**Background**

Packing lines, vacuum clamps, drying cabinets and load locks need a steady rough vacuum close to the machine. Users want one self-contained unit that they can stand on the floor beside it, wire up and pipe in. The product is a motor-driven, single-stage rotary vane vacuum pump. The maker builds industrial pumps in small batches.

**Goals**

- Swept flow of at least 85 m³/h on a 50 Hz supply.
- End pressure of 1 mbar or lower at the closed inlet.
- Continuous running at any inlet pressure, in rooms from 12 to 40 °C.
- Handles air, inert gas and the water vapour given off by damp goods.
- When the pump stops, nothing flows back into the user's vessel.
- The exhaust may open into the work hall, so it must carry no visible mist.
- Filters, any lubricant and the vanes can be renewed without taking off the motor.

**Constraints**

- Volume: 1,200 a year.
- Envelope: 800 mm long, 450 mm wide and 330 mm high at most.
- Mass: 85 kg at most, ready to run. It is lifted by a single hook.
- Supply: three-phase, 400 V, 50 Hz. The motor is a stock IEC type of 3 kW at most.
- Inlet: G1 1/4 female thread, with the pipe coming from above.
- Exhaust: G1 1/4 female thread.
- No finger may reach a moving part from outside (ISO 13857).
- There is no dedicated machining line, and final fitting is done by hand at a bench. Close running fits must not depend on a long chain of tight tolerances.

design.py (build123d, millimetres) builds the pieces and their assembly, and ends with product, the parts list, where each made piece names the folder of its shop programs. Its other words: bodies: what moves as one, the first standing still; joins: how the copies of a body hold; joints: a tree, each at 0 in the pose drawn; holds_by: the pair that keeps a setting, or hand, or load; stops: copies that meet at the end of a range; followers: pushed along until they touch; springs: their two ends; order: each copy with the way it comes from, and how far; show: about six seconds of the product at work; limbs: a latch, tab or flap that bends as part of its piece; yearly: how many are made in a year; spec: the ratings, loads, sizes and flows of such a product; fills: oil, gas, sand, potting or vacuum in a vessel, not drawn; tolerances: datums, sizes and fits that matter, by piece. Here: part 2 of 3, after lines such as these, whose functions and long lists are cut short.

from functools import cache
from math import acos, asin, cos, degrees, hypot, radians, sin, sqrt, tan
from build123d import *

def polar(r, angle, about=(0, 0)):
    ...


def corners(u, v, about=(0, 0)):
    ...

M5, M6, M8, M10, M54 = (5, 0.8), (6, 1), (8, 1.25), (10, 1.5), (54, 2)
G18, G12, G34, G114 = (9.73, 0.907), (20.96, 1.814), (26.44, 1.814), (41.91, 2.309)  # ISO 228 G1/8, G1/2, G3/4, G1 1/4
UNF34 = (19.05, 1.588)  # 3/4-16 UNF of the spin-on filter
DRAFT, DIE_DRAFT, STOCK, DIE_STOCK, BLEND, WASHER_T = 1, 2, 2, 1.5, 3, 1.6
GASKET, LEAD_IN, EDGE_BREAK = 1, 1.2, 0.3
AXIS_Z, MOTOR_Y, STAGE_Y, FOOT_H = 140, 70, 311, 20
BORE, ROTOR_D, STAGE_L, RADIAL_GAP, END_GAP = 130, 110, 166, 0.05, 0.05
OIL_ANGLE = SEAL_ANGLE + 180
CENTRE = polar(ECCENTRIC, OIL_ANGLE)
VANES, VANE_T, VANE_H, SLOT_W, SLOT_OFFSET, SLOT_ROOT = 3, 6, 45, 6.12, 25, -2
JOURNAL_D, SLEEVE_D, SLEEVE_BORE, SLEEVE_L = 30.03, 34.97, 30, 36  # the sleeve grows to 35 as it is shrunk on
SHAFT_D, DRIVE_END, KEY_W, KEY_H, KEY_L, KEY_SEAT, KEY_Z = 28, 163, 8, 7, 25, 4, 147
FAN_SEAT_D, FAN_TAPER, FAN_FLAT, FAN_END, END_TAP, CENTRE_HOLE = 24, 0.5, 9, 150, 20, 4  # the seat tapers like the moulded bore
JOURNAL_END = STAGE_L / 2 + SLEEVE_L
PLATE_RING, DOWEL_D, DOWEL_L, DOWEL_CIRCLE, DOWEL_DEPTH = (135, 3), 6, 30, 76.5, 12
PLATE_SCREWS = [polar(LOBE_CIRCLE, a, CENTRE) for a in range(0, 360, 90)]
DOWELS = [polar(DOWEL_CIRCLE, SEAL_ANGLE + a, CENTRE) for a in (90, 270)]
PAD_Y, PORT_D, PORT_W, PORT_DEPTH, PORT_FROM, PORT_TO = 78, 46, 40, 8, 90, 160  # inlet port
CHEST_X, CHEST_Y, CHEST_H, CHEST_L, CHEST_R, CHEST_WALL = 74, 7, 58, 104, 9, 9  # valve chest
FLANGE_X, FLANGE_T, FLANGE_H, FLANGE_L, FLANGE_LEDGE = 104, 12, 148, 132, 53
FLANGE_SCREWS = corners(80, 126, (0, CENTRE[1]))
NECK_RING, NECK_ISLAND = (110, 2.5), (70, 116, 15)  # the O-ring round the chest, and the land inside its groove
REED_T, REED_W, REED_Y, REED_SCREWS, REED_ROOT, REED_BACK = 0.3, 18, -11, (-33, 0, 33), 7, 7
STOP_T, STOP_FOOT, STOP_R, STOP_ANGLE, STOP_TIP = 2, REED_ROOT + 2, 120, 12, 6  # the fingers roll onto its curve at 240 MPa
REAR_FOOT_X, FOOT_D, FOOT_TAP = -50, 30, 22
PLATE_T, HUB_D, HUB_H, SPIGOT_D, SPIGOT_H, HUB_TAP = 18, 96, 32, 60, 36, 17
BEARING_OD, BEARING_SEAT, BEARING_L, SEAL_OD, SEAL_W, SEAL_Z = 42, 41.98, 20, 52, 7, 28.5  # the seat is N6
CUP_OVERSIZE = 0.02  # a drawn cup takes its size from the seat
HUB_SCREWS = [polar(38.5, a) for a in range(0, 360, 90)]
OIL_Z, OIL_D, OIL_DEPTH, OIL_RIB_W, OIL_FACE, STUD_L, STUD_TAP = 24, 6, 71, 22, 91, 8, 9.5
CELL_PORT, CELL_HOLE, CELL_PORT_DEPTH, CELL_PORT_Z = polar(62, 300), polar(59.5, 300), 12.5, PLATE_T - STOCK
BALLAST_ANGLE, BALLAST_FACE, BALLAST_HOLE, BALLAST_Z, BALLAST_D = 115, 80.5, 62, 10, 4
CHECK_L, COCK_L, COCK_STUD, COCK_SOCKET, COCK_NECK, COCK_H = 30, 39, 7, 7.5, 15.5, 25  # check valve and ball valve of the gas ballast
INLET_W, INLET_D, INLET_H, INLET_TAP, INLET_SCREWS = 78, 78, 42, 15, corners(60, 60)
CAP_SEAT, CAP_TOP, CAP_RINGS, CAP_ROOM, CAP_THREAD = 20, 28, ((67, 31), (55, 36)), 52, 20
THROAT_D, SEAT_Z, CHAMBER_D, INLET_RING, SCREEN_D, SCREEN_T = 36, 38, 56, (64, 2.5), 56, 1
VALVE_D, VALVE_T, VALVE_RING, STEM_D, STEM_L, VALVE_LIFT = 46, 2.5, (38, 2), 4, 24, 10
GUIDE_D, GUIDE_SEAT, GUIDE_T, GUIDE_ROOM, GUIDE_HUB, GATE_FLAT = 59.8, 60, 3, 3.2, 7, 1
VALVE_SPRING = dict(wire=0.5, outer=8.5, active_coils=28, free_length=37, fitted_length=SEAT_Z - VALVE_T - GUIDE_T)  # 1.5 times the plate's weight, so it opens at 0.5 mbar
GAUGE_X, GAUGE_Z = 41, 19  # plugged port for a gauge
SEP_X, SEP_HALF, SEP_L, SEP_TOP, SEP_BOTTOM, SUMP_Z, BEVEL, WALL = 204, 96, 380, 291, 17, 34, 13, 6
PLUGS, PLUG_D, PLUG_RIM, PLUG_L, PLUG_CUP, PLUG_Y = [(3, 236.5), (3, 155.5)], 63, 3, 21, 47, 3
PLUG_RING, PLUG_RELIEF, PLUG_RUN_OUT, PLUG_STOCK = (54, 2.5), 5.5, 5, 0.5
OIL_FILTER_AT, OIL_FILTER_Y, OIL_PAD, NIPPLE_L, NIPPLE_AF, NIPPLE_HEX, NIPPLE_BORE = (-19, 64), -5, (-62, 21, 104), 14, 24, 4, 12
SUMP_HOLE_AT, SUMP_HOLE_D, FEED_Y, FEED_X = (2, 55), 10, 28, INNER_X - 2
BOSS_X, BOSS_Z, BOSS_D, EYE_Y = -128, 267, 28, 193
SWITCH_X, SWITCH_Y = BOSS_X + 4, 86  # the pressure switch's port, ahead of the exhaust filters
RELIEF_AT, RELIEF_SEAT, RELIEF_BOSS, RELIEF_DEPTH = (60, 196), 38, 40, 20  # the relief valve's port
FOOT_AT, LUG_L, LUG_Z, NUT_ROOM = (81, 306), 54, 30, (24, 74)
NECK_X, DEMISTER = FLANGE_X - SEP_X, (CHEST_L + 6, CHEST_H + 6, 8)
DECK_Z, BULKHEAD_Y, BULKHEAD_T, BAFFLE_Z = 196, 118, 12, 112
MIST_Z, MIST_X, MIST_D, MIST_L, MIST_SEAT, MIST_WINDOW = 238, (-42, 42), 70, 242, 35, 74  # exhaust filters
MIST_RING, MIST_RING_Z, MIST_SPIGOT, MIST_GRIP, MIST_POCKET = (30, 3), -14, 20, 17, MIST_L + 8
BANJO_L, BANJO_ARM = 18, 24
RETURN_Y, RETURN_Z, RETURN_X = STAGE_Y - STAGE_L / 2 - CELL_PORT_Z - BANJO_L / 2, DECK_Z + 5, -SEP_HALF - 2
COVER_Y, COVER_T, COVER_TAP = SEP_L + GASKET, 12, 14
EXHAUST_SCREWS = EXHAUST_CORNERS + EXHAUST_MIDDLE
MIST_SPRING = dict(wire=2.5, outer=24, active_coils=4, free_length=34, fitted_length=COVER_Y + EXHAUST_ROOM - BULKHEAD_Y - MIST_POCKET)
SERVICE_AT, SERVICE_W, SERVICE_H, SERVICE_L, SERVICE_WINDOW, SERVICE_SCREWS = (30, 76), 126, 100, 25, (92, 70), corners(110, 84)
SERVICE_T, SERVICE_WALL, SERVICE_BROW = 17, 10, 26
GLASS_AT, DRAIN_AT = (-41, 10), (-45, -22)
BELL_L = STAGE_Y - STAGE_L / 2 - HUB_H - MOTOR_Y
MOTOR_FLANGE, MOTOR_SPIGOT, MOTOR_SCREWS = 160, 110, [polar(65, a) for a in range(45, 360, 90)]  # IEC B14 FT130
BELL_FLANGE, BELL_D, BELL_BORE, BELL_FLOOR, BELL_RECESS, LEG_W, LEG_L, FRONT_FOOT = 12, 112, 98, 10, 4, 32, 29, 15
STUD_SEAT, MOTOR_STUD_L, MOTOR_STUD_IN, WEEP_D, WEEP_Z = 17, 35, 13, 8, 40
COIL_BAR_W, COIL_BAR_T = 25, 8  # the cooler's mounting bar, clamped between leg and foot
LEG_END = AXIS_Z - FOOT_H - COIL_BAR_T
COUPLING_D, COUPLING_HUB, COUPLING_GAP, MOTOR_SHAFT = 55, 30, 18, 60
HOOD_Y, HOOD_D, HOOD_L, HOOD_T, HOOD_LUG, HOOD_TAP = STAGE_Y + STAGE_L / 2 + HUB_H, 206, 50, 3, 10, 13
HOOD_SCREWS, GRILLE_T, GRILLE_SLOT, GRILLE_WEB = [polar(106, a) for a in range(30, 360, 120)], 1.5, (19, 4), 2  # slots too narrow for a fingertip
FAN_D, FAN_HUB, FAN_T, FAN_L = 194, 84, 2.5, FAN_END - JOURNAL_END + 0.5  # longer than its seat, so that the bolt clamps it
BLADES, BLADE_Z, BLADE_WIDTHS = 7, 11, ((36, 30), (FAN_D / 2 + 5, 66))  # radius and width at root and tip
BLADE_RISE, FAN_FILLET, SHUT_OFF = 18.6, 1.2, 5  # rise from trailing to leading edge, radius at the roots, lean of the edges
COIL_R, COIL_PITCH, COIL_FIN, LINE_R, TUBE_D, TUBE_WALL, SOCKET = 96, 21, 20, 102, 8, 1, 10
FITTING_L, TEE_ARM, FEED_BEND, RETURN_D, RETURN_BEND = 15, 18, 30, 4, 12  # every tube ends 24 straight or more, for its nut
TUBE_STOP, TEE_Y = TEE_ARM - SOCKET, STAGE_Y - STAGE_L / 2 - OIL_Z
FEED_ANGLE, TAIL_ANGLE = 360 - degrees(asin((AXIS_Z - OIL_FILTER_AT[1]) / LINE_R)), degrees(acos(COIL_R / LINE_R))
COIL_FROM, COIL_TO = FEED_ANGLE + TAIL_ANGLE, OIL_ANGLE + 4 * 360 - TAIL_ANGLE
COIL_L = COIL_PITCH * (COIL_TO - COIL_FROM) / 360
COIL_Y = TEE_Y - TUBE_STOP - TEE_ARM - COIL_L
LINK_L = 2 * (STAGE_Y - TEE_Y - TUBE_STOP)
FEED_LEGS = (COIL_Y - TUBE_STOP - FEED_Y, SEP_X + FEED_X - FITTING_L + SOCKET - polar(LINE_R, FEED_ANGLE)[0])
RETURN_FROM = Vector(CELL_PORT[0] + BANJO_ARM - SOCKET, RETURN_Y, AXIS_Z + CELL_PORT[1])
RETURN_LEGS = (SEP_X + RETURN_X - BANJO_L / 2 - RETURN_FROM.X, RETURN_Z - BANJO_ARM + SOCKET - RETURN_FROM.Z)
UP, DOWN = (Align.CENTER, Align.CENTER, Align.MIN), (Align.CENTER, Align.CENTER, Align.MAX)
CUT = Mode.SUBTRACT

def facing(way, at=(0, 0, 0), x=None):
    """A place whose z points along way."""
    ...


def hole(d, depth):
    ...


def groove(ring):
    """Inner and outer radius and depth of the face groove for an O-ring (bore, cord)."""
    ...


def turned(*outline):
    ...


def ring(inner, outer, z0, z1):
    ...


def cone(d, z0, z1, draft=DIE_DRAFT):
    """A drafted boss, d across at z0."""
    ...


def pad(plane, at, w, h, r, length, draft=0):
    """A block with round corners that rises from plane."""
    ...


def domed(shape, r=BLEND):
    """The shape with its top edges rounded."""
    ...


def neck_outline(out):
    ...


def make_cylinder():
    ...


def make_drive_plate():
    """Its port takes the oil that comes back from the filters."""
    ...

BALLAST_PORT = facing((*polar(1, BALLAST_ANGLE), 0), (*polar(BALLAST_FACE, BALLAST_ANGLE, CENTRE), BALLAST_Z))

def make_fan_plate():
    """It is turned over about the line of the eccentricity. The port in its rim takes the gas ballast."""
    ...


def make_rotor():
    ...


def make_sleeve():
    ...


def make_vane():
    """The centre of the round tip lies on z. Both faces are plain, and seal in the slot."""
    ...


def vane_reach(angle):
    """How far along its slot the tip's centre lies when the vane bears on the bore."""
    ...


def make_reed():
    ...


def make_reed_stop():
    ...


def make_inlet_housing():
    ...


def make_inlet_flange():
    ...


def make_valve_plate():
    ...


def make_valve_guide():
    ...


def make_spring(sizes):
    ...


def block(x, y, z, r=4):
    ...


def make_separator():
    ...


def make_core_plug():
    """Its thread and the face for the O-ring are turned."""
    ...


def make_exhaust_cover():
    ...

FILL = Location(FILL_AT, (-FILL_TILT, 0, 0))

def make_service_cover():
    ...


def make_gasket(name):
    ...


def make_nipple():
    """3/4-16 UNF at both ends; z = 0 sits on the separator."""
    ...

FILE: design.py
# ---------------------------------------------------------------- drive and cooling

def bell_body(stock=0):
    """The coupling housing; z runs from the motor's flange to the pump, and y points down."""
    with BuildPart() as bell:
        add(cone(MOTOR_FLANGE, -stock, BELL_FLANGE + stock))
        add(cone(BELL_D, 0, BELL_L + stock, 1.5))
        fillet(bell.edges(Select.NEW), BLEND)
        add(pad(Plane.XY.offset(-stock), (0, (LEG_END + 2 * stock + BELL_BORE / 2) / 2), LEG_W, LEG_END + 2 * stock - BELL_BORE / 2, 3, LEG_L + stock, DIE_DRAFT))
        add(pad(Plane.XY.offset(LEG_L), (0, LEG_END - 32), LEG_W - 13, 34, 4, 7 - LEG_L, 3), mode=CUT)
        add(domed(cone(BELL_BORE + 2, -stock, BELL_L - BELL_FLOOR - stock, 1.5)), mode=CUT)
        add(cone(SPIGOT_D - 4, BELL_L - BELL_FLOOR - 2 * stock, BELL_L + stock), mode=CUT)
    return bell.part


def make_bell():
    with BuildPart() as bell:
        add(bell_body(DIE_STOCK))
        with Locations((0, LEG_END, 0)):
            Box(300, 300, BELL_L, align=(Align.CENTER, Align.MAX, Align.MIN), mode=Mode.INTERSECT)
        Cylinder(MOTOR_SPIGOT / 2, BELL_RECESS, align=UP, mode=CUT)
        Cylinder(SPIGOT_D / 2 + 0.02, BELL_L, align=UP, mode=CUT)
        with Locations((0, 0, BELL_L)), Locations(*HUB_SCREWS):
            hole(9, BELL_FLOOR)
        with Locations((0, 0, BELL_L - BELL_FLOOR)), Locations(*HUB_SCREWS):
            hole(15, 3)
        with Locations((0, 0, BELL_FLANGE)), Locations(*MOTOR_SCREWS):
            hole(9, BELL_FLANGE)
            Cylinder(STUD_SEAT / 2, 5, align=UP, mode=CUT)
        with Locations(facing((0, 1, 0), (0, LEG_END, FRONT_FOOT))):
            hole(M8[0], 17)
        with Locations(facing((0, 1, 0), (0, BELL_D / 2, WEEP_Z))):  # drains and shows a leak of the shaft seal
            hole(WEEP_D, BELL_D - BELL_BORE)
    return bell.part


def fan_seat(wall, z0, z1, draft):
    """The shaft's end with its flat, grown by wall."""
    with BuildPart() as seat:
        with BuildSketch(Plane.XY.offset(z0)):
            Circle(FAN_SEAT_D / 2 + wall)
            with Locations((0, FAN_FLAT + wall)):
                Rectangle(2 * FAN_SEAT_D, FAN_SEAT_D, align=(Align.CENTER, Align.MIN), mode=CUT)
        extrude(amount=z1 - z0, taper=draft)
    return seat.part


def under_blade(drop):
    """What lies more than drop under a blade's upper face, a fifth wider than the blade. Its leading edge stands highest."""
    middle, rise = (FAN_L + BLADE_Z + FAN_T) / 2 - drop, 0.6 * BLADE_RISE
    with BuildPart() as body:
        for r, w in BLADE_WIDTHS:
            with BuildSketch(Plane.YZ.offset(r)):
                Polygon((-0.6 * w, 1), (0.6 * w, 1), (0.6 * w, middle - rise), (-0.6 * w, middle + rise), align=None)
        loft()
    return body.part


def blade_outline():
    """A blade as seen along the shaft; its edges lean, as the mould shuts along them."""
    with BuildPart() as outline:
        with BuildSketch(Plane.XY.offset(BLADE_Z)):
            Polygon(*[(r, -w / 2 - 1) for r, w in BLADE_WIDTHS], *[(r, w / 2) for r, w in BLADE_WIDTHS[::-1]], align=None)
        extrude(amount=FAN_L - BLADE_Z, taper=SHUT_OFF)
    return outline.part


def make_fan():
    """An axial fan that blows toward the cylinder; no blade hides another along the shaft."""
    def drum(d, draft):
        return Rot(0, 0, 180 / BLADES) * cone(d, 0, FAN_L + 5, draft)

    hub, boss = drum(FAN_HUB, DRAFT), fan_seat(3.5, FAN_L, 0, 0.5)
    with BuildPart() as blade:
        add(under_blade(0) & drum(FAN_D, DRAFT))
        add(under_blade(FAN_T) - drum(FAN_HUB, -DRAFT), mode=CUT)  # under a blade the hub is drafted the other way
        add(hub)
        edges = blade.edges().filter_by(GeomType.BSPLINE).filter_by_position(Axis.Z, BLADE_Z, FAN_L)
        fillet([e for e in edges if abs(e.center().X - FAN_HUB / 2) < 2 and abs(e.center().Y) < 5], FAN_FILLET)
        add(blade_outline(), mode=Mode.INTERSECT)
    with BuildPart() as fan:
        add(hub & ring(0, FAN_HUB, BLADE_Z, FAN_L))
        add([blade.part.transformed(rotate=(0, 0, k * 360 / BLADES)) for k in range(BLADES)])
        add(boss)
        add(domed(cone(FAN_HUB - 2 * FAN_T, 0, FAN_L - FAN_T, DRAFT) - boss, FAN_FILLET), mode=CUT)
        add(fan_seat(0, FAN_L, 0, -FAN_TAPER), mode=CUT)
    return fan.part


def grid_places(pitch, inner, outer, shift=0):
    steps = [pitch * (k + shift) for k in range(-12, 13)]
    return [(u, v) for u in steps for v in steps if inner < hypot(u, v) < outer]


def make_hood():
    """A drum with a slotted floor that looks toward the cylinder's fins."""
    with BuildPart() as hood:
        add(cone(HOOD_D, HOOD_L, 0, DRAFT))
        fillet(hood.edges().group_by(Axis.Z)[0], 5)
        with BuildPart(mode=CUT) as room:
            add(cone(HOOD_D - 2 * HOOD_T, HOOD_L, HOOD_T, DRAFT))
            fillet(room.edges().group_by(Axis.Z)[0], 5 - HOOD_T)
        with Locations((0, 0, HOOD_L)), Locations(*HOOD_SCREWS):  # lugs for the grille
            add(cone(HOOD_LUG, 0, -HOOD_TAP - HOOD_T, DRAFT))
            add(cone(3.5, 0, -HOOD_TAP, 0.5), mode=CUT)
        for angle in range(45, 360, 90):  # ribs on the floor
            add(pad(Plane.XY.offset(HOOD_T - 1).rotated((0, 0, angle)), (66.5, 0), 68, 2.6, 0.8, 9, 0.5))
            fillet(hood.edges(Select.NEW), HOOD_T / 2)
        with BuildSketch():
            for r in range(88, 51, -9):  # rings of slots, 5.5 wide to keep fingers off the blades
                Circle(r + 2.75)
                Circle(r - 2.75, mode=CUT)
            with PolarLocations(70, 16):
                Rectangle(48, 3, mode=CUT)
            Circle(SPIGOT_D / 2 + 0.2)
            with Locations(*HUB_SCREWS):
                Circle(4.5)
        extrude(amount=2 * HOOD_T, mode=CUT)
    return hood.part


def make_grille():
    """The edges of its outer face are broken."""
    long, wide = GRILLE_SLOT
    slots = [(i * (long + GRILLE_WEB), j * (wide + GRILLE_WEB)) for i in range(-4, 5) for j in range(-16, 17)]
    with BuildPart() as slot:
        Box(long + 2 * EDGE_BREAK, wide + 2 * EDGE_BREAK, 1, align=DOWN)
        chamfer(slot.edges().group_by(Axis.Z)[0], EDGE_BREAK)
        Box(long, wide, 1 + GRILLE_T, align=DOWN)
    with BuildPart() as grille:
        with BuildSketch():
            Circle(HOOD_D / 2)
            with Locations(*HOOD_SCREWS):
                Circle(HOOD_LUG / 2 + 1)
                Circle(2.3, mode=CUT)
        extrude(amount=GRILLE_T)
        chamfer(grille.faces().sort_by(Axis.Z)[-1].outer_wire().edges(), EDGE_BREAK)
        with Locations(*[(u, v, GRILLE_T + 1 - EDGE_BREAK) for u, v in slots if FAN_HUB / 3 < hypot(u, v) and hypot(abs(u) + long / 2, abs(v) + wide / 2) < HOOD_D / 2 - HOOD_T]):
            add(slot.part, mode=CUT)
    return grille.part


def tube(path, d, wall):
    with BuildPart() as pipe:
        with BuildSketch(Plane(path @ 0, z_dir=path % 0)):
            Circle(d / 2)
            Circle(d / 2 - wall, mode=CUT)
        sweep(path=path)
    return pipe.part


def make_feed_tube():
    return tube(Wire(FilletPolyline((0, FEED_LEGS[0]), (0, 0), (FEED_LEGS[1], 0), radius=FEED_BEND).edges()), TUBE_D, TUBE_WALL)


def make_link_tube():
    return ring(TUBE_D / 2 - TUBE_WALL, TUBE_D / 2, 0, LINK_L)


def make_return_tube():
    run, rise = RETURN_LEGS
    return tube(Wire(FilletPolyline((0, 0, 0), (run, 0, 0), (run, 0, rise), radius=RETURN_BEND).edges()), RETURN_D, TUBE_WALL)


# ---------------------------------------------------------------- bought parts

HEADS = {5: (8.5, 4, 8, 3.5), 6: (10, 5, 10, 4), 8: (13, 6, 13, 5.3), 10: (16, 8, 16, 6.4)}  # cap head and its socket, hexagon and its height


def hexagon(af, z0, z1):
    with BuildPart() as prism:
        with BuildSketch(Plane.XY.offset(z0)):
            RegularPolygon(af / 2, 6, major_radius=False)
        extrude(amount=z1 - z0)
    return prism.part


def make_cap_screw(d, length):
    with BuildPart() as screw:
        Cylinder(HEADS[d][0] / 2, d, align=UP)
        chamfer(screw.edges().group_by(Axis.Z)[-1], d / 12)
        Cylinder(d / 2, length, align=DOWN)
        add(hexagon(HEADS[d][1], 0.45 * d, d), mode=CUT)
    return screw.part


def make_bolt(d, length):
    with BuildPart() as bolt:
        add(hexagon(HEADS[d][2], 0, HEADS[d][3]))
        Cylinder(d / 2, length, align=DOWN)
    return bolt.part


def make_nut():
    with BuildPart() as nut:
        add(hexagon(13, 0, 6.8))
        Cylinder(4, 14, mode=CUT)
    return nut.part


def make_pan_screw(d, length):
    with BuildPart() as screw:
        Cylinder(0.97 * d, 0.72 * d, align=UP)
        fillet(screw.edges().group_by(Axis.Z)[-1], 0.45 * d)
        Cylinder(d / 2, length, align=DOWN)
        with Locations((0, 0, 0.72 * d)):
            Box(d, 0.22 * d, 0.7 * d, mode=CUT)
            Box(0.22 * d, d, 0.7 * d, mode=CUT)
    return screw.part


def make_key():
    with BuildPart() as key:
        with BuildSketch():
            SlotOverall(KEY_L, KEY_W)
        extrude(amount=KEY_H)
    return key.part


def make_oring(size):
    return Part() + Torus((size[0] + size[1]) / 2, size[1] / 2)


def make_neck_ring():
    """An O-ring, as it lies in the neck's groove."""
    path = RectangleRounded(*neck_outline(NECK_RING[1] / 2)).wire()
    with BuildPart() as cord:
        with BuildSketch(Plane(path @ 0, z_dir=path % 0)):
            Circle(NECK_RING[1] / 2)
        sweep(path=path)
    return cord.part


def make_eye_bolt(d, length, outer):
    """DIN 580 proportions."""
    with BuildPart() as eye:
        add(turned((0, -length), (d / 2, -length), (d / 2, 0), (outer / 3.6, 0), (outer / 3.6, outer / 12), (outer / 16, outer / 5.6), (0, outer / 5.6)))
        with Locations(Location((0, 0, outer / 2 + 0.5), (90, 0, 0))):
            Torus(outer * 7 / 18, outer / 9)
    return eye.part


def make_foot():
    return turned((0, -FOOT_H), (FOOT_D / 2, -FOOT_H), (FOOT_D / 2, 0), (4, 0), (4, 20), (0, 20))


def make_bearing_cup():
    a, b = SLEEVE_D / 2 + 0.5, (BEARING_OD + CUP_OVERSIZE) / 2
    return turned((a, 0), (b, 0), (b, BEARING_L), (a, BEARING_L), (a, BEARING_L - 1), (b - 1, BEARING_L - 1), (b - 1, 1), (a, 1))


def make_bearing_needles():
    middle = SLEEVE_D / 2 + 1.25
    with BuildPart() as needles:
        add(ring(middle - 0.5, middle + 0.6, 1.1, BEARING_L - 1.1))
        with Locations((0, 0, BEARING_L / 2)), PolarLocations(middle, 18):
            Cylinder(1.24, BEARING_L - 3.6)
    return needles.part


def make_shaft_seal():
    """The air side lies on z = 0."""
    a, b = SLEEVE_D / 2, SEAL_OD / 2
    return turned((b, 0), (b, SEAL_W), (b - 2.2, SEAL_W), (b - 2.2, 2), (a + 2.1, 2), (a + 2.5, 6.6), (a + 1.6, 6.6), (a, 5), (a + 1.5, 0))


def make_screen():
    with BuildPart() as screen:
        with BuildSketch():
            Circle(SCREEN_D / 2)
            with Locations(*grid_places(4, -1, THROAT_D / 2 - 1)):
                Rectangle(3.4, 3.4, mode=CUT)
        extrude(amount=SCREEN_T)
    return screen.part


def make_demister():
    with BuildPart() as demister:
        with BuildSketch():
            RectangleRounded(DEMISTER[0] - 0.4, DEMISTER[1] - 0.4, CHEST_R + 3)
            with GridLocations(10, 10, 9, 5):  # knitted wire
                Rectangle(8, 8, mode=CUT)
        extrude(amount=DEMISTER[2])
    return demister.part


def make_mist_filter():
    """Gas enters the spigot at z < 0 and leaves through the mat. The closed end holds the bypass valve, and a collar that takes the spring and has a rim to pull by."""
    r, s, g, end = MIST_D / 2, MIST_SEAT / 2 - 0.15, MIST_RING[0] / 2, MIST_L + MIST_GRIP
    with BuildPart() as cartridge:
        add(turned((12, -MIST_SPIGOT), (s - 1, -MIST_SPIGOT), (s, 2 - MIST_SPIGOT), (s, MIST_RING_Z - 2), (g, MIST_RING_Z - 2), (g, MIST_RING_Z + 2), (s, MIST_RING_Z + 2), (s, 0),
                   (r, 0), (r, MIST_L), (15, MIST_L), (15, end - 3), (22, end - 3), (22, end), (15, end), (13, end - 3), (13, MIST_POCKET), (0, MIST_POCKET),
                   (0, MIST_L - 18), (18, MIST_L - 18), (18, MIST_L - 6), (r - 10, MIST_L - 6), (r - 10, 5), (12, 5)))
        add([ring(r - 10, r, z, z + 2) for z in range(30, MIST_L - 20, 16)], mode=CUT)  # pores of the mat
        with Locations((0, 0, 5)), PolarLocations(r - 10, 3):  # its support cage
            Box(2, 2, MIST_L - 10, align=UP)
        add(ring(19, 25, MIST_L - 3, MIST_L), mode=CUT)  # outlet of the bypass valve
    return cartridge.part


def make_oil_filter():
    """Spin-on can, 76 x 79, gasket 62/71 on z = 0, thread 3/4-16 UNF."""
    with BuildPart() as can:
        add(turned((31, 0), (35.5, 0), (35.5, 1.5), (38.7, 1.5), (38.7, 6), (38, 7), (38, 79), (0, 79), (0, 77), (36, 77), (36, 15), (UNF34[0] / 2, 15), (UNF34[0] / 2, 7), (31, 7)))
        fillet(can.edges().filter_by(GeomType.CIRCLE).group_by(Axis.Z)[-1], 5)
        with Locations((0, 0, 20)), PolarLocations(21, 8):
            hole(5, 15)
        with Locations((0, 0, 80)), PolarLocations(38.9, 14):  # flats for the wrench
            Box(3.6, 18, 18, align=DOWN, mode=CUT)
    return can.part


def make_oil_plug(thread, length, collar, af):
    """DIN 910; z = 0 bears on the sealing ring."""
    with BuildPart() as plug:
        Cylinder(thread[0] / 2, length, align=DOWN)
        Cylinder(collar / 2, 4, align=UP)
        add(hexagon(af, 4, length - 2))
    return plug.part


def make_gauge_plug():
    """DIN 908 G1/8."""
    with BuildPart() as plug:
        Cylinder(G18[0] / 2, STUD_L, align=DOWN)
        Cylinder(7, 3, align=UP)
        add(hexagon(5, -2, 3), mode=CUT)
    return plug.part


def make_sight_glass():
    with BuildPart() as glass:
        Cylinder(G34[0] / 2, 11, align=DOWN)
        add(hexagon(32, 0, 9))
        with Locations((0, 0, 9)):
            hole(22, 2)
        with Locations((0, 0, 4)):
            hole(20, 15)
    return glass.part


def make_fitting():
    """Straight cutting-ring fitting with a G1/8 stud; z = 0 sits on the port."""
    with BuildPart() as fitting:
        add(hexagon(14, 0, FITTING_L))
        Cylinder(G18[0] / 2, STUD_L, align=DOWN)
        with Locations((0, 0, FITTING_L)):
            hole(TUBE_D, SOCKET)
            hole(OIL_D, FITTING_L + STUD_L)
    return fitting.part


def make_branch(*arms):
    """Elbow or tee with a G1/8 stud; its sockets lie along x."""
    high = LINE_R - OIL_FACE
    with BuildPart() as fitting:
        Cylinder(G18[0] / 2, STUD_L, align=DOWN)
        Box(13, 13, high + 6, align=UP)
        with Locations(*[facing((way, 0, 0), (0, 0, high)) for way in arms]):
            add(hexagon(14, 6, TEE_ARM))
            with Locations((0, 0, TEE_ARM)):
                hole(TUBE_D, SOCKET)
                hole(OIL_D, TEE_ARM)
        with Locations((0, 0, high + 2)):
            hole(5, high + 2 + STUD_L)
    return fitting.part


def make_corner(standpipe=False):
    """Cutting-ring elbow. One socket lies along x; along z is a second one, or a standpipe toward -z."""
    arms = [facing((1, 0, 0))] + [Location()] * (not standpipe)
    with BuildPart() as elbow:
        Box(13, 13, 13)
        with Locations(*arms):
            add(hexagon(14, 6, TEE_ARM))
        if standpipe:
            Cylinder(TUBE_D / 2, TEE_ARM, align=DOWN)
            hole(OIL_D - 1, TEE_ARM)
        with Locations(*arms), Locations((0, 0, TEE_ARM)):
            hole(TUBE_D, SOCKET)
            hole(OIL_D, TEE_ARM + 3.5)
    return elbow.part


def make_banjo():
    """z = 0 sits on the port; the tube's socket lies along x."""
    with BuildPart() as banjo:
        Cylinder(8.5, BANJO_L, align=UP)
        with Locations(facing((1, 0, 0), (BANJO_ARM, 0, BANJO_L / 2))):
            add(hexagon(10, 6 - BANJO_ARM, 0))
            hole(RETURN_D, SOCKET)
            hole(RETURN_D - 2 * TUBE_WALL, BANJO_ARM)
        Cylinder(G18[0] / 2 + 0.03, BANJO_L, align=UP, mode=CUT)
        add(ring(0, 6.5, 6, BANJO_L - 6), mode=CUT)
    return banjo.part


def make_hollow_screw():
    """z = 0 lies on the port."""
    with BuildPart() as screw:
        add(ring(2, G18[0] / 2, -STUD_L, BANJO_L))
        add(hexagon(14, BANJO_L, BANJO_L + 6))
        with Locations(facing((1, 0, 0), (0, 0, BANJO_L / 2))):
            Cylinder(1.5, 2 * G18[0], mode=CUT)
    return screw.part


def make_pressure_switch():
    """Diaphragm switch on a G1/8 stud; z = 0 sits on the port."""
    with BuildPart() as switch:
        Cylinder(G18[0] / 2, STUD_L, align=DOWN)
        add([hexagon(24, 0, 20), ring(0, 11, 20, 42)])
        with Locations((0, 0, 8)):
            hole(3, 8 + STUD_L)
    return switch.part


def make_relief_valve():
    """Spring-loaded, on a G3/4 stud; z = 0 sits on the port, and the gas leaves through the bonnet's window."""
    with BuildPart() as valve:
        Cylinder(G34[0] / 2, 14, align=DOWN)
        add([hexagon(32, 0, 12), ring(0, 13, 12, 48)])
        with Locations((0, 0, -2)):
            hole(18, 12)
        with Locations((0, 0, 24)):
            Box(30, 8, 12, mode=CUT)
    return valve.part


def make_check_valve():
    with BuildPart() as valve:
        add(hexagon(14, 0, CHECK_L))
        Cylinder(G18[0] / 2, STUD_L, align=DOWN)
        with Locations((0, 0, CHECK_L)):
            hole(G18[0], COCK_SOCKET + 1)
            hole(BALLAST_D, CHECK_L + STUD_L)
    return valve.part


def make_cock_body():
    """Mini ball valve G1/8: the pipe lies along x with the male end at -x, and the stem along z."""
    end, shoulder = COCK_L / 2, COCK_STUD - COCK_L / 2
    with BuildPart() as body:
        Cylinder(5, COCK_NECK, align=UP)
        with Locations(facing((1, 0, 0))):
            add([ring(0, G18[0] / 2, -end, shoulder), hexagon(17, shoulder, shoulder + 5), ring(0, 8, shoulder, end - 1), hexagon(17, end - COCK_SOCKET - 2, end)])
            with Locations((0, 0, end)):
                hole(G18[0], COCK_SOCKET)
                hole(6, COCK_L)
        Sphere(4.35, mode=CUT)
        Cylinder(2.6, COCK_NECK, align=UP, mode=CUT)
    return body.part


def make_cock_handle():
    with BuildPart() as handle:
        Sphere(4.2)
        Cylinder(2.5, COCK_NECK + 1, align=UP)
        Cylinder(3, COCK_L, rotation=(0, 90, 0), mode=CUT)
        with BuildSketch(Plane.XY.offset(COCK_NECK + 0.3)):
            Circle(5)
            SlotOverall(22, 5.5)
        extrude(amount=COCK_H - COCK_NECK - 0.3)
    return handle.part


def make_air_filter():
    """Sintered bronze on a G1/8 stud."""
    with BuildPart() as sinter:
        Cylinder(G18[0] / 2, 6, align=DOWN)
        add([hexagon(13, 0, 4), cone(11, 4, 18, 5)])
        add(ring(0, 2.5, -6, 16), mode=CUT)
        with Locations((0, 0, 10)), PolarLocations(4, 4, 45):  # pores
            Box(5, 1.5, 8, mode=CUT)
    return sinter.part


def make_cooler():
    """Finned tube, coiled; z runs toward the motor, and both plain tails leave it on a tangent."""
    def node(k):
        angle, fall = COIL_FROM + (COIL_TO - COIL_FROM) * k / 8, COIL_PITCH / radians(360) * (0 < k < 8)
        return Vector(*polar(COIL_R, angle), -COIL_L * k / 8), Vector(*polar(COIL_R, angle + 90), -fall).normalized()

    nodes, tail = [node(k) for k in range(9)], LINE_R * sin(radians(TAIL_ANGLE)) - TUBE_STOP
    with BuildLine() as path:
        Line(nodes[0][0] - nodes[0][1] * tail, nodes[0][0])
        for (p, s), (q, t) in zip(nodes, nodes[1:]):  # two tangent arcs from node to node
            along, bent = (q - p).dot(s + t), 2 * (1 - s.dot(t))
            reach = (sqrt(along ** 2 + bent * (q - p).length ** 2) - along) / bent
            arc = TangentArc(p, (p + q + (s - t) * reach) / 2, tangent=s)
            TangentArc(arc @ 1, q, tangent=arc % 1)
        Line(q, q + t * tail)
    route, fin = path.wire(), ring(TUBE_D / 2 - TUBE_WALL / 2, COIL_FIN / 2, -0.5, 0.5)
    places = [d / route.length for d in range(30, int(route.length) - 30, 6)]
    with BuildPart() as cooler:
        add(tube(route, TUBE_D, TUBE_WALL))
        add([Plane(route @ u, z_dir=route % u).location * fin for u in places])
        side, under, stud = (-COIL_BAR_W / 2, COIL_BAR_W / 2), FOOT_H - AXIS_Z, COIL_Y - MOTOR_Y - FRONT_FOOT
        add([block(side, (under, -LEG_END), (-70, stud + 13), 1), block(side, (under, 2 - COIL_R - COIL_FIN / 2), (-70, -8), 1)])  # mounting bar, brazed to the fins
        with Locations(facing((0, -1, 0), (0, under, stud))):
            hole(9, COIL_BAR_T)
    return cooler.part


def jaws(count, start, inner, z0, z1, play):
    with BuildPart() as sectors:
        with BuildSketch(Plane.XY.offset(z0)):
            with PolarLocations(0, count, start):
                Polygon((0, 0), polar(COUPLING_D, play - 11.25), polar(COUPLING_D, 11.25 - play), align=None)
            Circle(COUPLING_D / 2, mode=Mode.INTERSECT)
            Circle(inner, mode=CUT)
        extrude(amount=z1 - z0)
    return sectors.part


def make_coupling_hub():
    """z = 0 is the middle of the coupling."""
    face = COUPLING_GAP / 2
    with BuildPart() as hub:
        add(ring(SHAFT_D / 2, COUPLING_D / 2, face, face + COUPLING_HUB))
        add(jaws(4, 22.5, 19, 2 - face, face, 0.1))
        with Locations((0, SHAFT_D / 2 + 3.3, face)):
            Box(KEY_W, 8, COUPLING_HUB, align=(Align.CENTER, Align.MAX, Align.MIN), mode=CUT)
        with Locations(facing((0, 1, 0), (0, COUPLING_D / 2, face + COUPLING_HUB / 2))):
            hole(M6[0], 12)
    return hub.part


def make_spider():
    half = COUPLING_GAP / 2 - 2
    with BuildPart() as spider:
        add(jaws(8, 0, 14, -half, half, 0))
        add(ring(13.5, 18.7, -half, half))
    return spider.part


MOTOR_L, COWL_D, COWL_L, COWL_FACE, MOTOR_BOX, MOTOR_BOX_Z, MOTOR_BOX_TOP, MOTOR_EYE_Z = 300, 197, 82, 156, 95, 66, 141, 143
COWL_SCREWS = [facing((*polar(1, a), 0), (*polar(COWL_D / 2, a), MOTOR_L - COWL_L + 15)) for a in range(0, 360, 90)]


def motor_terminal_box():
    top, seam = Plane((0, 0, MOTOR_BOX_Z), x_dir=(1, 0, 0), z_dir=(0, 1, 0)), MOTOR_BOX_TOP - 13
    with BuildPart() as box:
        add(pad(top.offset(58), (0, 0), MOTOR_BOX - 15, MOTOR_BOX - 15, 4, 42))
        add(pad(top.offset(98), (0, 0), MOTOR_BOX - 12, MOTOR_BOX - 12, 4, seam - 98 + 1))
        add([pad(top.offset(y), (0, 0), MOTOR_BOX - 2, MOTOR_BOX - 2, 5, 4) for y in (seam - 4.5, seam + 0.5)])  # flange and lid
        with BuildPart():  # the lid's roof has three facets
            add(pad(top.offset(seam + 4), (0, 0), MOTOR_BOX - 3, MOTOR_BOX - 3, 14, 12, 12))
            with BuildSketch():
                Polygon((-MOTOR_BOX / 2, seam), (MOTOR_BOX / 2, seam), (MOTOR_BOX / 2, seam + 6), (17, MOTOR_BOX_TOP), (-17, MOTOR_BOX_TOP), (-MOTOR_BOX / 2, seam + 6), align=None)
            extrude(amount=2 * MOTOR_BOX_Z, mode=Mode.INTERSECT)
        with Locations(top), GridLocations(MOTOR_BOX - 22, MOTOR_BOX - 22, 2, 2):  # corner posts, with a block each
            add([ring(0, 5, 60, 100), block((-6.5, 6.5), (-6.5, 6.5), (97, 116), 1.5)])
        with Locations(top.offset(seam + 6)), GridLocations(MOTOR_BOX - 8, MOTOR_BOX - 8, 2, 2):
            Cylinder(5, 13, align=DOWN)
            add(make_pan_screw(4.2, 2))
        with Locations(*[facing((-1, 0, 0), (7 - MOTOR_BOX / 2, 111, MOTOR_BOX_Z + z)) for z in (-22, 22)]):  # plugged cable entries
            add(turned((0, 0), (12, 0), (12, 24), (14, 24), (14, 33), (11, 36), (0, 36)))
    return box.part


def make_motor_housing():
    """z runs from the flange's face to the cowl."""
    front, back, r = 30, MOTOR_L - COWL_L, COWL_D / 2
    details = [motor_terminal_box(), facing((0, 1, 0), (0, 70, MOTOR_EYE_Z)) * (cone(18, 0, 28, 0) + Pos(0, 0, 28) * make_eye_bolt(8, 5, 34))]
    details += [Rot(0, 0, a) * (ring(70, r - 1.2, back + 1, back + 21) & Box(2 * r, 12, 2 * MOTOR_L)) for a in (0, 90)]  # lugs of the cowl
    for sx, sy in corners(2, 2):  # pads for bolt-on feet
        details += [block(sorted((sx * 48, sx * 57)), sorted((sy * 54.5, sy * 80)), (z + way * 10 - 6, z + way * 10 + 6), 1) for z in (95, 157) for way in (1, -1)]
        details += [block(sorted((sx * 59, sx * 86)), sorted((sy * 45, sy * 57)), (z + way * 9 - 5, z + way * 9 + 5), 1) for z in (97, 159) for way in (1, -1)]
    for way in (1, -1):  # bosses on the side rib
        details += [facing((way, 0, 0), (0, 0, z)) * ring(2, d / 2, 70, r + 1) for z, d in ((72, 10), (92, 10), (125, 16), (158, 10), (196, 10))]
    with BuildPart() as housing:
        with BuildSketch(Plane.XY.offset(front)):
            with GridLocations(13, 0, 9, 1):
                Rectangle(3, 2 * r)
            with GridLocations(0, 13, 1, 9):
                Rectangle(2 * r, 3)
            Circle(77.5)
        extrude(amount=back - front)
        add(turned((0, front), (84, front), (r - 3, front + 22), (r - 1, back - 25), (r - 7, back), (0, back)), mode=Mode.INTERSECT)
        add(turned((0, -3.5), (MOTOR_SPIGOT / 2, -3.5), (MOTOR_SPIGOT / 2, 0), (MOTOR_FLANGE / 2, 0), (MOTOR_FLANGE / 2, 14), (76, 16), (82, front), (77, front), (77, back + 14), (0, back + 14)))
        with Locations(facing((0, 0, -1))), Locations(*MOTOR_SCREWS):
            hole(M8[0], 15)
        Cylinder(SHAFT_D / 2 + 0.1, 3 * MOTOR_L, mode=CUT)
        add(details)
    return housing.part


def make_motor_cowl():
    r, rim = COWL_D / 2, MOTOR_L - COWL_L
    with BuildPart() as cowl:
        with BuildSketch(Plane.XZ) as section:
            Polygon((0, MOTOR_L), (COWL_FACE / 2, MOTOR_L), (r, MOTOR_L - 24), (r, rim), (r - 1.2, rim), (r - 1.2, MOTOR_L - 24.4), (COWL_FACE / 2 - 0.6, MOTOR_L - 1.2), (0, MOTOR_L - 1.2), align=None)
            fillet([v for v in section.vertices() if v.X > 1 and v.Y > rim + 1], 6)
        revolve(axis=Axis.Z)
        with Locations((0, 0, MOTOR_L)):  # bead round the grid
            Torus(COWL_FACE / 2 - 3, 0.8)
        with BuildSketch(Plane.XY.offset(MOTOR_L)):
            with Locations(*[p for p in grid_places(10.2, 0, 69.5, 0.5) if max(map(abs, p)) > 20]):
                Rectangle(7.2, 7.2)
            with Locations((0, 0), *[polar(11, a) for a in range(0, 360, 90)]):
                Rectangle(6, 6)
        extrude(amount=-2, mode=CUT)
        with Locations(*COWL_SCREWS), Locations((0, 0, -0.3)):
            add(make_pan_screw(4.5, 0.5))
    return cowl.part


def make_motor_shaft():
    with BuildPart() as shaft:
        add(turned((0, -MOTOR_SHAFT), (SHAFT_D / 2, -MOTOR_SHAFT), (SHAFT_D / 2, MOTOR_L - 60), (20, MOTOR_L - 60), (20, MOTOR_L - 18), (0, MOTOR_L - 18)))
        with Locations((0, SHAFT_D / 2 + KEY_H - KEY_SEAT, -MOTOR_SHAFT / 2)):
            Box(KEY_W, KEY_H, 50, align=(Align.CENTER, Align.MAX, Align.CENTER))
        with Locations((0, 0, MOTOR_L - 39)), PolarLocations(48, 7):  # its own fan
            Box(60, 3, 36)
    return shaft.part


# ---------------------------------------------------------------- assembly

TO_MOTOR, TO_FAN, TO_RIGHT, TO_LEFT = (0, -1, 0), (0, 1, 0), (1, 0, 0), (-1, 0, 0)


def toward_fan(x, y, z):
    return facing(TO_FAN, (x, y, z), TO_LEFT)


STAGE = facing(TO_MOTOR, (0, STAGE_Y, AXIS_Z))
PLATES = [STAGE * Pos(0, 0, STAGE_L / 2), STAGE * facing((0, 0, -1), (0, 0, -STAGE_L / 2), (0, 1, 0))]
OIL_PORT = facing((*polar(1, OIL_ANGLE), 0), (*polar(OIL_FACE, OIL_ANGLE), OIL_Z))
SLOTS = [STAGE * Rot(0, 0, a) * Pos(vane_reach(a), SLOT_OFFSET) for a in range(0, 360, 360 // VANES)]
REED = facing(TO_RIGHT, (CHEST_X, STAGE_Y, AXIS_Z + REED_Y), (0, 0, 1))
REED_HINGE = STOP_FOOT + (STOP_R + STOP_T) * tan(radians(STOP_ANGLE / 2))
BALLAST, RETURN = PLATES[1] * BALLAST_PORT, PLATES[0] * Pos(*CELL_PORT, CELL_PORT_Z)
COCK = BALLAST * facing((1, 0, 0), (0, 0, CHECK_L + COCK_L / 2 - COCK_STUD), (0, 0, 1))
AIR_FILTER = BALLAST * Pos(0, 0, CHECK_L + COCK_L - COCK_STUD)
DECK_PORT = facing(TO_LEFT, (SEP_X + RETURN_X, RETURN_Y, RETURN_Z), (0, 0, -1))
INLET = Pos(0, STAGE_Y, AXIS_Z + PAD_Y)
GAUGE, IN_GAP = INLET * facing(TO_RIGHT, (GAUGE_X, 0, GAUGE_Z)), Pos(0, 0, -GASKET)
PLUG_SEATS = [facing(TO_MOTOR, (SEP_X + x, PLUG_Y, z)) * Rot(0, 0, turn) for (x, z), turn in zip(PLUGS, (5, -25))]
MIST_SEATS = [toward_fan(SEP_X + x, BULKHEAD_Y, MIST_Z) for x in MIST_X]
EXHAUST, SERVICE = toward_fan(SEP_X, COVER_Y, MIST_Z), toward_fan(SEP_X + SERVICE_AT[0], COVER_Y, SERVICE_AT[1])
OIL_FILTER = facing(TO_MOTOR, (SEP_X + OIL_FILTER_AT[0], OIL_FILTER_Y, OIL_FILTER_AT[1]))
FLANGE_SEATS = [facing(TO_LEFT, (FLANGE_X - FLANGE_T, STAGE_Y + y, AXIS_Z + z)) for y, z in FLANGE_SCREWS]
BELL, MOTOR = facing(TO_FAN, (0, MOTOR_Y, AXIS_Z)), facing(TO_MOTOR, (0, MOTOR_Y, AXIS_Z))
COUPLING_Y = MOTOR_Y + MOTOR_SHAFT + COUPLING_GAP / 2
HUBS = [toward_fan(0, COUPLING_Y, AXIS_Z), facing(TO_MOTOR, (0, COUPLING_Y, AXIS_Z))]
FAN, HOOD = toward_fan(0, STAGE_Y + JOURNAL_END, AXIS_Z), toward_fan(0, HOOD_Y, AXIS_Z)
COOLER, FEED = facing(TO_MOTOR, (0, COIL_Y, AXIS_Z)), Pos(polar(LINE_R, FEED_ANGLE)[0], FEED_Y, OIL_FILTER_AT[1])
FEET = [Pos(0, MOTOR_Y + FRONT_FOOT, FOOT_H), Pos(REAR_FOOT_X, STAGE_Y, FOOT_H), Pos(SEP_X + FOOT_AT[0], FOOT_AT[1], FOOT_H)]

if __name__ == "__main__":
    sleeve, vane, cup, needles, seal = make_sleeve(), make_vane(), make_bearing_cup(), make_bearing_needles(), make_shaft_seal()
    plug, mist_filter, mist_spring, hub, foot = make_core_plug(), make_mist_filter(), make_spring(MIST_SPRING), make_coupling_hub(), make_foot()
    plate_bolt, flange_bolt, washer, dowel = make_bolt(10, 35), make_bolt(8, 30), ring(4.2, 8, 0, WASHER_T), ring(0, DOWEL_D / 2, 0, DOWEL_L)
    m5x10, m6x25, m6x30, m6x75, m8x16, m8x25 = (make_cap_screw(*size) for size in ((5, 10), (6, 25), (6, 30), (6, 75), (8, 16), (8, 25)))
    set_screw, grille_screw, banjo, hollow_screw = ring(0, 3, -10, 0) - hexagon(3, -4, 0), make_pan_screw(4.2, 13), make_banjo(), make_hollow_screw()
    stud, nut, lock_washer = ring(0, M8[0] / 2, -MOTOR_STUD_L, 0), make_nut(), ring(4.05, 7.4, 0, 2)
    plate_ring, inlet_ring, plug_ring, mist_ring = map(make_oring, (PLATE_RING, INLET_RING, PLUG_RING, MIST_RING))
    large_ring, reed_washer, inlet_groove = ring(13.6, 16, 0, 2), ring(2.55, 4.4, 0, 1.6), groove(INLET_RING)[2]
    assembly = Compound(children=[
        STAGE * make_cylinder(),  # Cylinder-1
        PLATES[0] * make_drive_plate(),  # Drive plate-1
        PLATES[1] * make_fan_plate(),  # Fan plate-1
        *[at * Pos(*CENTRE, groove(PLATE_RING)[2] / 2) * plate_ring for at in PLATES],  # Plate O-ring
        *[at * Pos(*p, -DOWEL_DEPTH) * dowel for at in PLATES for p in DOWELS],  # Dowel
        *[at * Pos(*p, PLATE_T + 1) * plate_bolt for at in PLATES for p in PLATE_SCREWS],  # Plate bolt

        *[at * Pos(0, 0, 0.5) * cup for at in PLATES],  # Bearing cup
        *[at * Pos(0, 0, 0.5) * needles for at in PLATES],  # Bearing needles
        *[at * facing((0, 0, -1), (0, 0, SEAL_Z + SEAL_W)) * seal for at in PLATES],  # Shaft seal
        STAGE * make_rotor(),  # Rotor-1
        *[at * Pos(0, 0, -END_GAP) * sleeve for at in PLATES],  # Sleeve
        *[at * vane for at in SLOTS],  # Vane
        REED * make_reed(),  # Reed-1
        REED * Pos(0, 0, REED_T) * make_reed_stop(),  # Reed stop-1
        *[REED * Pos(0, z, REED_T + STOP_T) * reed_washer for z in REED_SCREWS],  # Reed lock washer
        *[REED * Pos(0, z, REED_T + STOP_T + 1.6) * m5x10 for z in REED_SCREWS],  # Reed screw
        BALLAST * make_check_valve(),  # Ballast check valve-1
        COCK * make_cock_body(),  # Ballast cock-1
        COCK * make_cock_handle(),  # Ballast handle-1
        AIR_FILTER * make_air_filter(),  # Ballast filter-1
        INLET * make_inlet_housing(),  # Inlet housing-1
        INLET * Pos(0, 0, INLET_H) * make_inlet_flange(),  # Inlet flange-1
        *[INLET * Pos(0, 0, z) * inlet_ring for z in (inlet_groove / 2, INLET_H - inlet_groove / 2)],  # Inlet O-ring
        INLET * Pos(0, 0, INLET_H - SCREEN_T) * make_screen(),  # Screen-1
        INLET * Pos(0, 0, SEAT_Z) * make_valve_plate(),  # Valve plate-1
        INLET * Pos(0, 0, SEAT_Z - groove(VALVE_RING)[2] / 2) * make_oring(VALVE_RING),  # Valve O-ring-1
        INLET * make_valve_guide(),  # Valve guide-1
        INLET * Pos(0, 0, GUIDE_T) * make_spring(VALVE_SPRING),  # Valve spring-1
        *[INLET * Pos(*p, INLET_H + CAP_SEAT) * m6x75 for p in INLET_SCREWS],  # Inlet screw
        GAUGE * ring(5.1, 7, 0, 1),  # Gauge sealing ring-1
        GAUGE * Pos(0, 0, 1) * make_gauge_plug(),  # Gauge plug-1
        Pos(SEP_X, 0, 0) * make_separator(),  # Separator-1
        STAGE * facing((1, 0, 0), (FLANGE_X - groove(NECK_RING)[2] / 2, CHEST_Y, 0)) * make_neck_ring(),  # Neck O-ring-1
        facing(TO_RIGHT, (FLANGE_X, STAGE_Y, AXIS_Z + CHEST_Y)) * make_demister(),  # Demister-1
        *[at * Pos(0, 0, WASHER_T) * flange_bolt for at in FLANGE_SEATS],  # Flange bolt
        *[at * washer for at in (*FLANGE_SEATS, *[HOOD * Pos(*p, HOOD_T) for p in HUB_SCREWS], FEET[2] * Pos(0, 0, LUG_Z - FOOT_H))],  # Washer
        *[at * plug for at in PLUG_SEATS],  # Core plug
        *[at * Pos(0, 0, -groove(PLUG_RING)[2] / 2) * plug_ring for at in PLUG_SEATS],  # Plug O-ring
        *[at * mist_filter for at in MIST_SEATS],  # Exhaust filter
        *[at * Pos(0, 0, MIST_RING_Z) * mist_ring for at in MIST_SEATS],  # Filter O-ring
        *[at * Pos(0, 0, MIST_POCKET) * mist_spring for at in MIST_SEATS],  # Filter spring
        EXHAUST * IN_GAP * make_gasket("exhaust"),  # Exhaust gasket-1
        EXHAUST * make_exhaust_cover(),  # Exhaust cover-1
        SERVICE * IN_GAP * make_gasket("service"),  # Service gasket-1
        SERVICE * make_service_cover(),  # Service cover-1
        *[EXHAUST * Pos(*p, COVER_T) * m6x25 for p in EXHAUST_SCREWS],  # Exhaust screw
        *[SERVICE * Pos(*p, SERVICE_T) * m6x30 for p in SERVICE_SCREWS],  # Service screw
        *[SERVICE * at * large_ring for at in (Pos(*GLASS_AT, SERVICE_L), FILL)],  # Large sealing ring
        SERVICE * Pos(*DRAIN_AT, SERVICE_L) * ring(10.6, 13, 0, 1.5),  # Small sealing ring-1
        SERVICE * Pos(*GLASS_AT, SERVICE_L + 2) * make_sight_glass(),  # Sight glass-1
        SERVICE * FILL * Pos(0, 0, 2) * make_oil_plug(G34, 16, 32, 24),  # Fill plug-1
        SERVICE * Pos(*DRAIN_AT, SERVICE_L + 1.5) * make_oil_plug(G12, 14, 26, 19),  # Drain plug-1
        OIL_FILTER * make_nipple(),  # Filter nipple-1
        OIL_FILTER * make_oil_filter(),  # Oil filter-1
        facing(TO_LEFT, (SEP_X + BOSS_X, EYE_Y, BOSS_Z), (0, 0, 1)) * make_eye_bolt(10, 17, 45),  # Lifting eye-1
        facing(TO_LEFT, (SEP_X + SWITCH_X, SWITCH_Y, BOSS_Z)) * make_pressure_switch(),  # Pressure switch-1
        facing(TO_MOTOR, (SEP_X + RELIEF_AT[0], PLUG_Y, RELIEF_AT[1])) * make_relief_valve(),  # Relief valve-1
        facing(TO_LEFT, (SEP_X + FEED_X, FEED_Y, OIL_FILTER_AT[1])) * make_fitting(),  # Feed fitting-1
        FEED * make_feed_tube(),  # Feed tube-1
        COOLER * Pos(*polar(LINE_R, FEED_ANGLE)) * Rot(0, 0, COIL_FROM + 90) * make_corner(),  # Union-1
        COOLER * make_cooler(),  # Oil cooler-1
        COOLER * Pos(*polar(LINE_R, OIL_ANGLE), -COIL_L) * Rot(0, 0, COIL_TO - 90) * make_corner(standpipe=True),  # Swivel elbow-1
        PLATES[0] * OIL_PORT * make_branch(1, -1),  # Tee-1
        PLATES[1] * OIL_PORT * make_branch(-1),  # Elbow-1
        STAGE * Pos(*polar(LINE_R, OIL_ANGLE), -LINK_L / 2) * make_link_tube(),  # Link tube-1
        *[at * banjo for at in (RETURN, DECK_PORT)],  # Banjo
        RETURN * hollow_screw,  # Return valve-1
        DECK_PORT * hollow_screw,  # Return fitting-1
        Pos(RETURN_FROM) * make_return_tube(),  # Return tube-1
        BELL * make_bell(),  # Coupling housing-1
        *[BELL * facing((0, 0, -1), (*p, BELL_L - BELL_FLOOR)) * m8x25 for p in HUB_SCREWS],  # Housing screw
        *[BELL * Pos(*p, MOTOR_STUD_L - MOTOR_STUD_IN) * stud for p in MOTOR_SCREWS],  # Motor stud
        *[BELL * Pos(*p, BELL_FLANGE) * lock_washer for p in MOTOR_SCREWS],  # Motor lock washer
        *[BELL * Pos(*p, BELL_FLANGE + 2) * nut for p in MOTOR_SCREWS],  # Motor nut
        STAGE * facing((0, 1, 0), (0, SHAFT_D / 2 - KEY_SEAT, KEY_Z), (0, 0, 1)) * make_key(),  # Key-1
        *[at * hub for at in HUBS],  # Coupling hub
        HUBS[0] * make_spider(),  # Coupling spider-1
        *[at * facing((0, 1, 0), (0, SHAFT_D / 2 + KEY_H - KEY_SEAT + 10, (COUPLING_GAP + COUPLING_HUB) / 2)) * set_screw for at in HUBS],  # Set screw
        MOTOR * make_motor_housing(),  # Motor housing-1
        MOTOR * make_motor_cowl(),  # Motor cowl-1
        MOTOR * make_motor_shaft(),  # Motor shaft-1
        HOOD * make_hood(),  # Fan hood-1
        *[HOOD * Pos(*p, HOOD_T + WASHER_T) * m8x16 for p in HUB_SCREWS],  # Hood screw
        FAN * make_fan(),  # Fan-1
        FAN * Pos(0, 0, FAN_L) * ring(4.2, 15, 0, 1.5),  # Fan washer-1
        FAN * Pos(0, 0, FAN_L + 1.5) * lock_washer,  # Fan lock washer-1
        FAN * Pos(0, 0, FAN_L + 3.5) * make_bolt(8, 20),  # Fan bolt-1
        HOOD * Pos(0, 0, HOOD_L) * make_grille(),  # Grille-1
        *[HOOD * Pos(*p, HOOD_L + GRILLE_T) * grille_screw for p in HOOD_SCREWS],  # Grille screw
        *[at * foot for at in FEET],  # Foot
        FEET[2] * Pos(0, 0, LUG_Z - FOOT_H + WASHER_T) * nut,  # Foot nut-1
    ])


def copies(name, last, first=1):
    return [f"{name}-{k}" for k in range(first, last + 1)]


def thread(size, z0, z1, at=(0, 0), male=True):
    return {"male": male, "d": size[0], "pitch": size[1], "from": [*at, z0], "to": [*at, z1]}


def made(name, material, finish, **more):
    return {name: {"folder": name.lower().replace(" ", "_"), "material": material, "finish": finish, **more}}


def unit(name, material, finish, grams, *threads):
    return {"bought": name, "material": material, "finish": finish, "grams": grams, **({"threads": list(threads)} if threads else {})}


def oring(size):
    return {"bought": f"ORING {size[0]}x{size[1]}", "material": "rubber FKM"}


def put(names, way, travel):
    return {"put": [names] if isinstance(names, str) else names, "from": list(way), "travel": travel}


def point(place):
    return list(place.position)


def way_of(place, local):
    return list((place * Pos(*local)).position - place.position)


def fit_out(k, plate, branch):
    """An end plate with its bearing, seal and oil fitting."""
    inward, outward = (TO_FAN, TO_MOTOR) if k == 1 else (TO_MOTOR, TO_FAN)
    return {"group": plate, "steps": [{"put": [f"{plate}-1"]}, put([f"Bearing cup-{k}", f"Bearing needles-{k}"], inward, 25), put(f"Shaft seal-{k}", outward, 12),
                                      put(f"Plate O-ring-{k}", inward, 5), put(branch, way_of(PLATES[0] * OIL_PORT, (0, 0, 1)), 12)]}


def on_stud(name, k):
    """A motor's nut or washer comes in from above or below, through the gap between flange and coil."""
    way = 1 if MOTOR_SCREWS[k - 1][1] < 0 else -1
    return {"put": [f"{name}-{k}"], "path": [[0, 11, 0], [0, 0, 13 * way], [0, -9, 0], [0, 0, 70 * way]]}


GREY, DARK, A356, IRON, STEEL = "#5a6368 paint", "#343a3e paint", "aluminium A356", "cast iron", "zinc steel"
MOTOR_NAME = "three-phase motor with lifting eye, frame 100L, flange B14, 3 kW, 1430 rpm, 230/400 V, IP55"
BEARING_NAME, COUPLING_NAME = "needle roller bearing 35 x 42 x 20", "jaw coupling 24, 55 x 78, bore 28, 60 N m"
COCK_NAME, FIBRE = "mini ball valve G1/8, male to female, T handle, 15 bar", "aramid paper"
STUD, ABOVE, BELOW = thread(G18, 0, -STUD_L), (0, 0, 1), (0, 0, -1)
TO_BALLAST, TO_FILLER = way_of(BALLAST, ABOVE), way_of(SERVICE * FILL, ABOVE)
STROKES = [[min(r) - vane_reach(a) - 0.3, max(r) - vane_reach(a) + 0.3] for r in [[vane_reach(b) for b in range(360)]] for a in range(0, 360, 360 // VANES)]

product = {
    "name": "Single-stage rotary vane vacuum pump, 100 m3/h",
    "yearly": 1200,
    "pieces": {
        **made("Cylinder", IRON, DARK), **made("Drive plate", IRON, DARK), **made("Fan plate", IRON, DARK),
        **made("Rotor", "steel C45", "steel"), **made("Sleeve", "bearing steel 100Cr6", "steel"), **made("Vane", "G10 laminate", "#2a2622 plastic"),
        **made("Reed", "stainless spring steel 301", "stainless steel", flexible=True), **made("Reed stop", "steel DC01", "steel"),
        **made("Inlet housing", A356, DARK), **made("Inlet flange", A356, GREY), **made("Valve plate", "aluminium 6061-T6", "aluminium"),
        **made("Valve guide", "PA6-GF30", "black plastic"), **made("Valve spring", "stainless steel 304", "stainless steel"),
        **made("Separator", A356, GREY, threads=[{"male": False, "d": M54[0], "pitch": M54[1], "from": [x, PLUG_Y + PLUG_RELIEF, z], "to": [x, PLUG_Y + PLUG_L - 2, z]} for x, z in PLUGS]),
        **made("Core plug", "aluminium A380", GREY, threads=[thread(M54, -PLUG_RUN_OUT, PLUG_RIM - PLUG_L)]),
        **made("Exhaust cover", A356, GREY), **made("Service cover", A356, GREY), **made("Filter spring", "stainless steel 304", "stainless steel"),
        **made("Exhaust gasket", FIBRE, "#2f3a36 plastic"), **made("Service gasket", FIBRE, "#2f3a36 plastic"),
        **made("Filter nipple", "free-cutting steel 11SMnPb30", "steel", threads=[thread(UNF34, -3, -NIPPLE_L), thread(UNF34, NIPPLE_HEX + 3, NIPPLE_HEX + NIPPLE_L)]),
        **made("Feed tube", "copper", "black paint"), **made("Link tube", "copper", "black paint"), **made("Return tube", "copper", "black paint"),
        **made("Coupling housing", A356, DARK), **made("Fan", "PA6-GF30", "black plastic"), **made("Fan hood", "PA6-GF30", "#4a5054 plastic"), **made("Grille", "steel DC01", DARK),
        # Cable, earth lead, switch and overload relay are the installer's
        "Motor housing": unit(MOTOR_NAME, "aluminium", "#47525a paint", 20500, *[thread(M8, 0, 15, p, False) for p in MOTOR_SCREWS]),
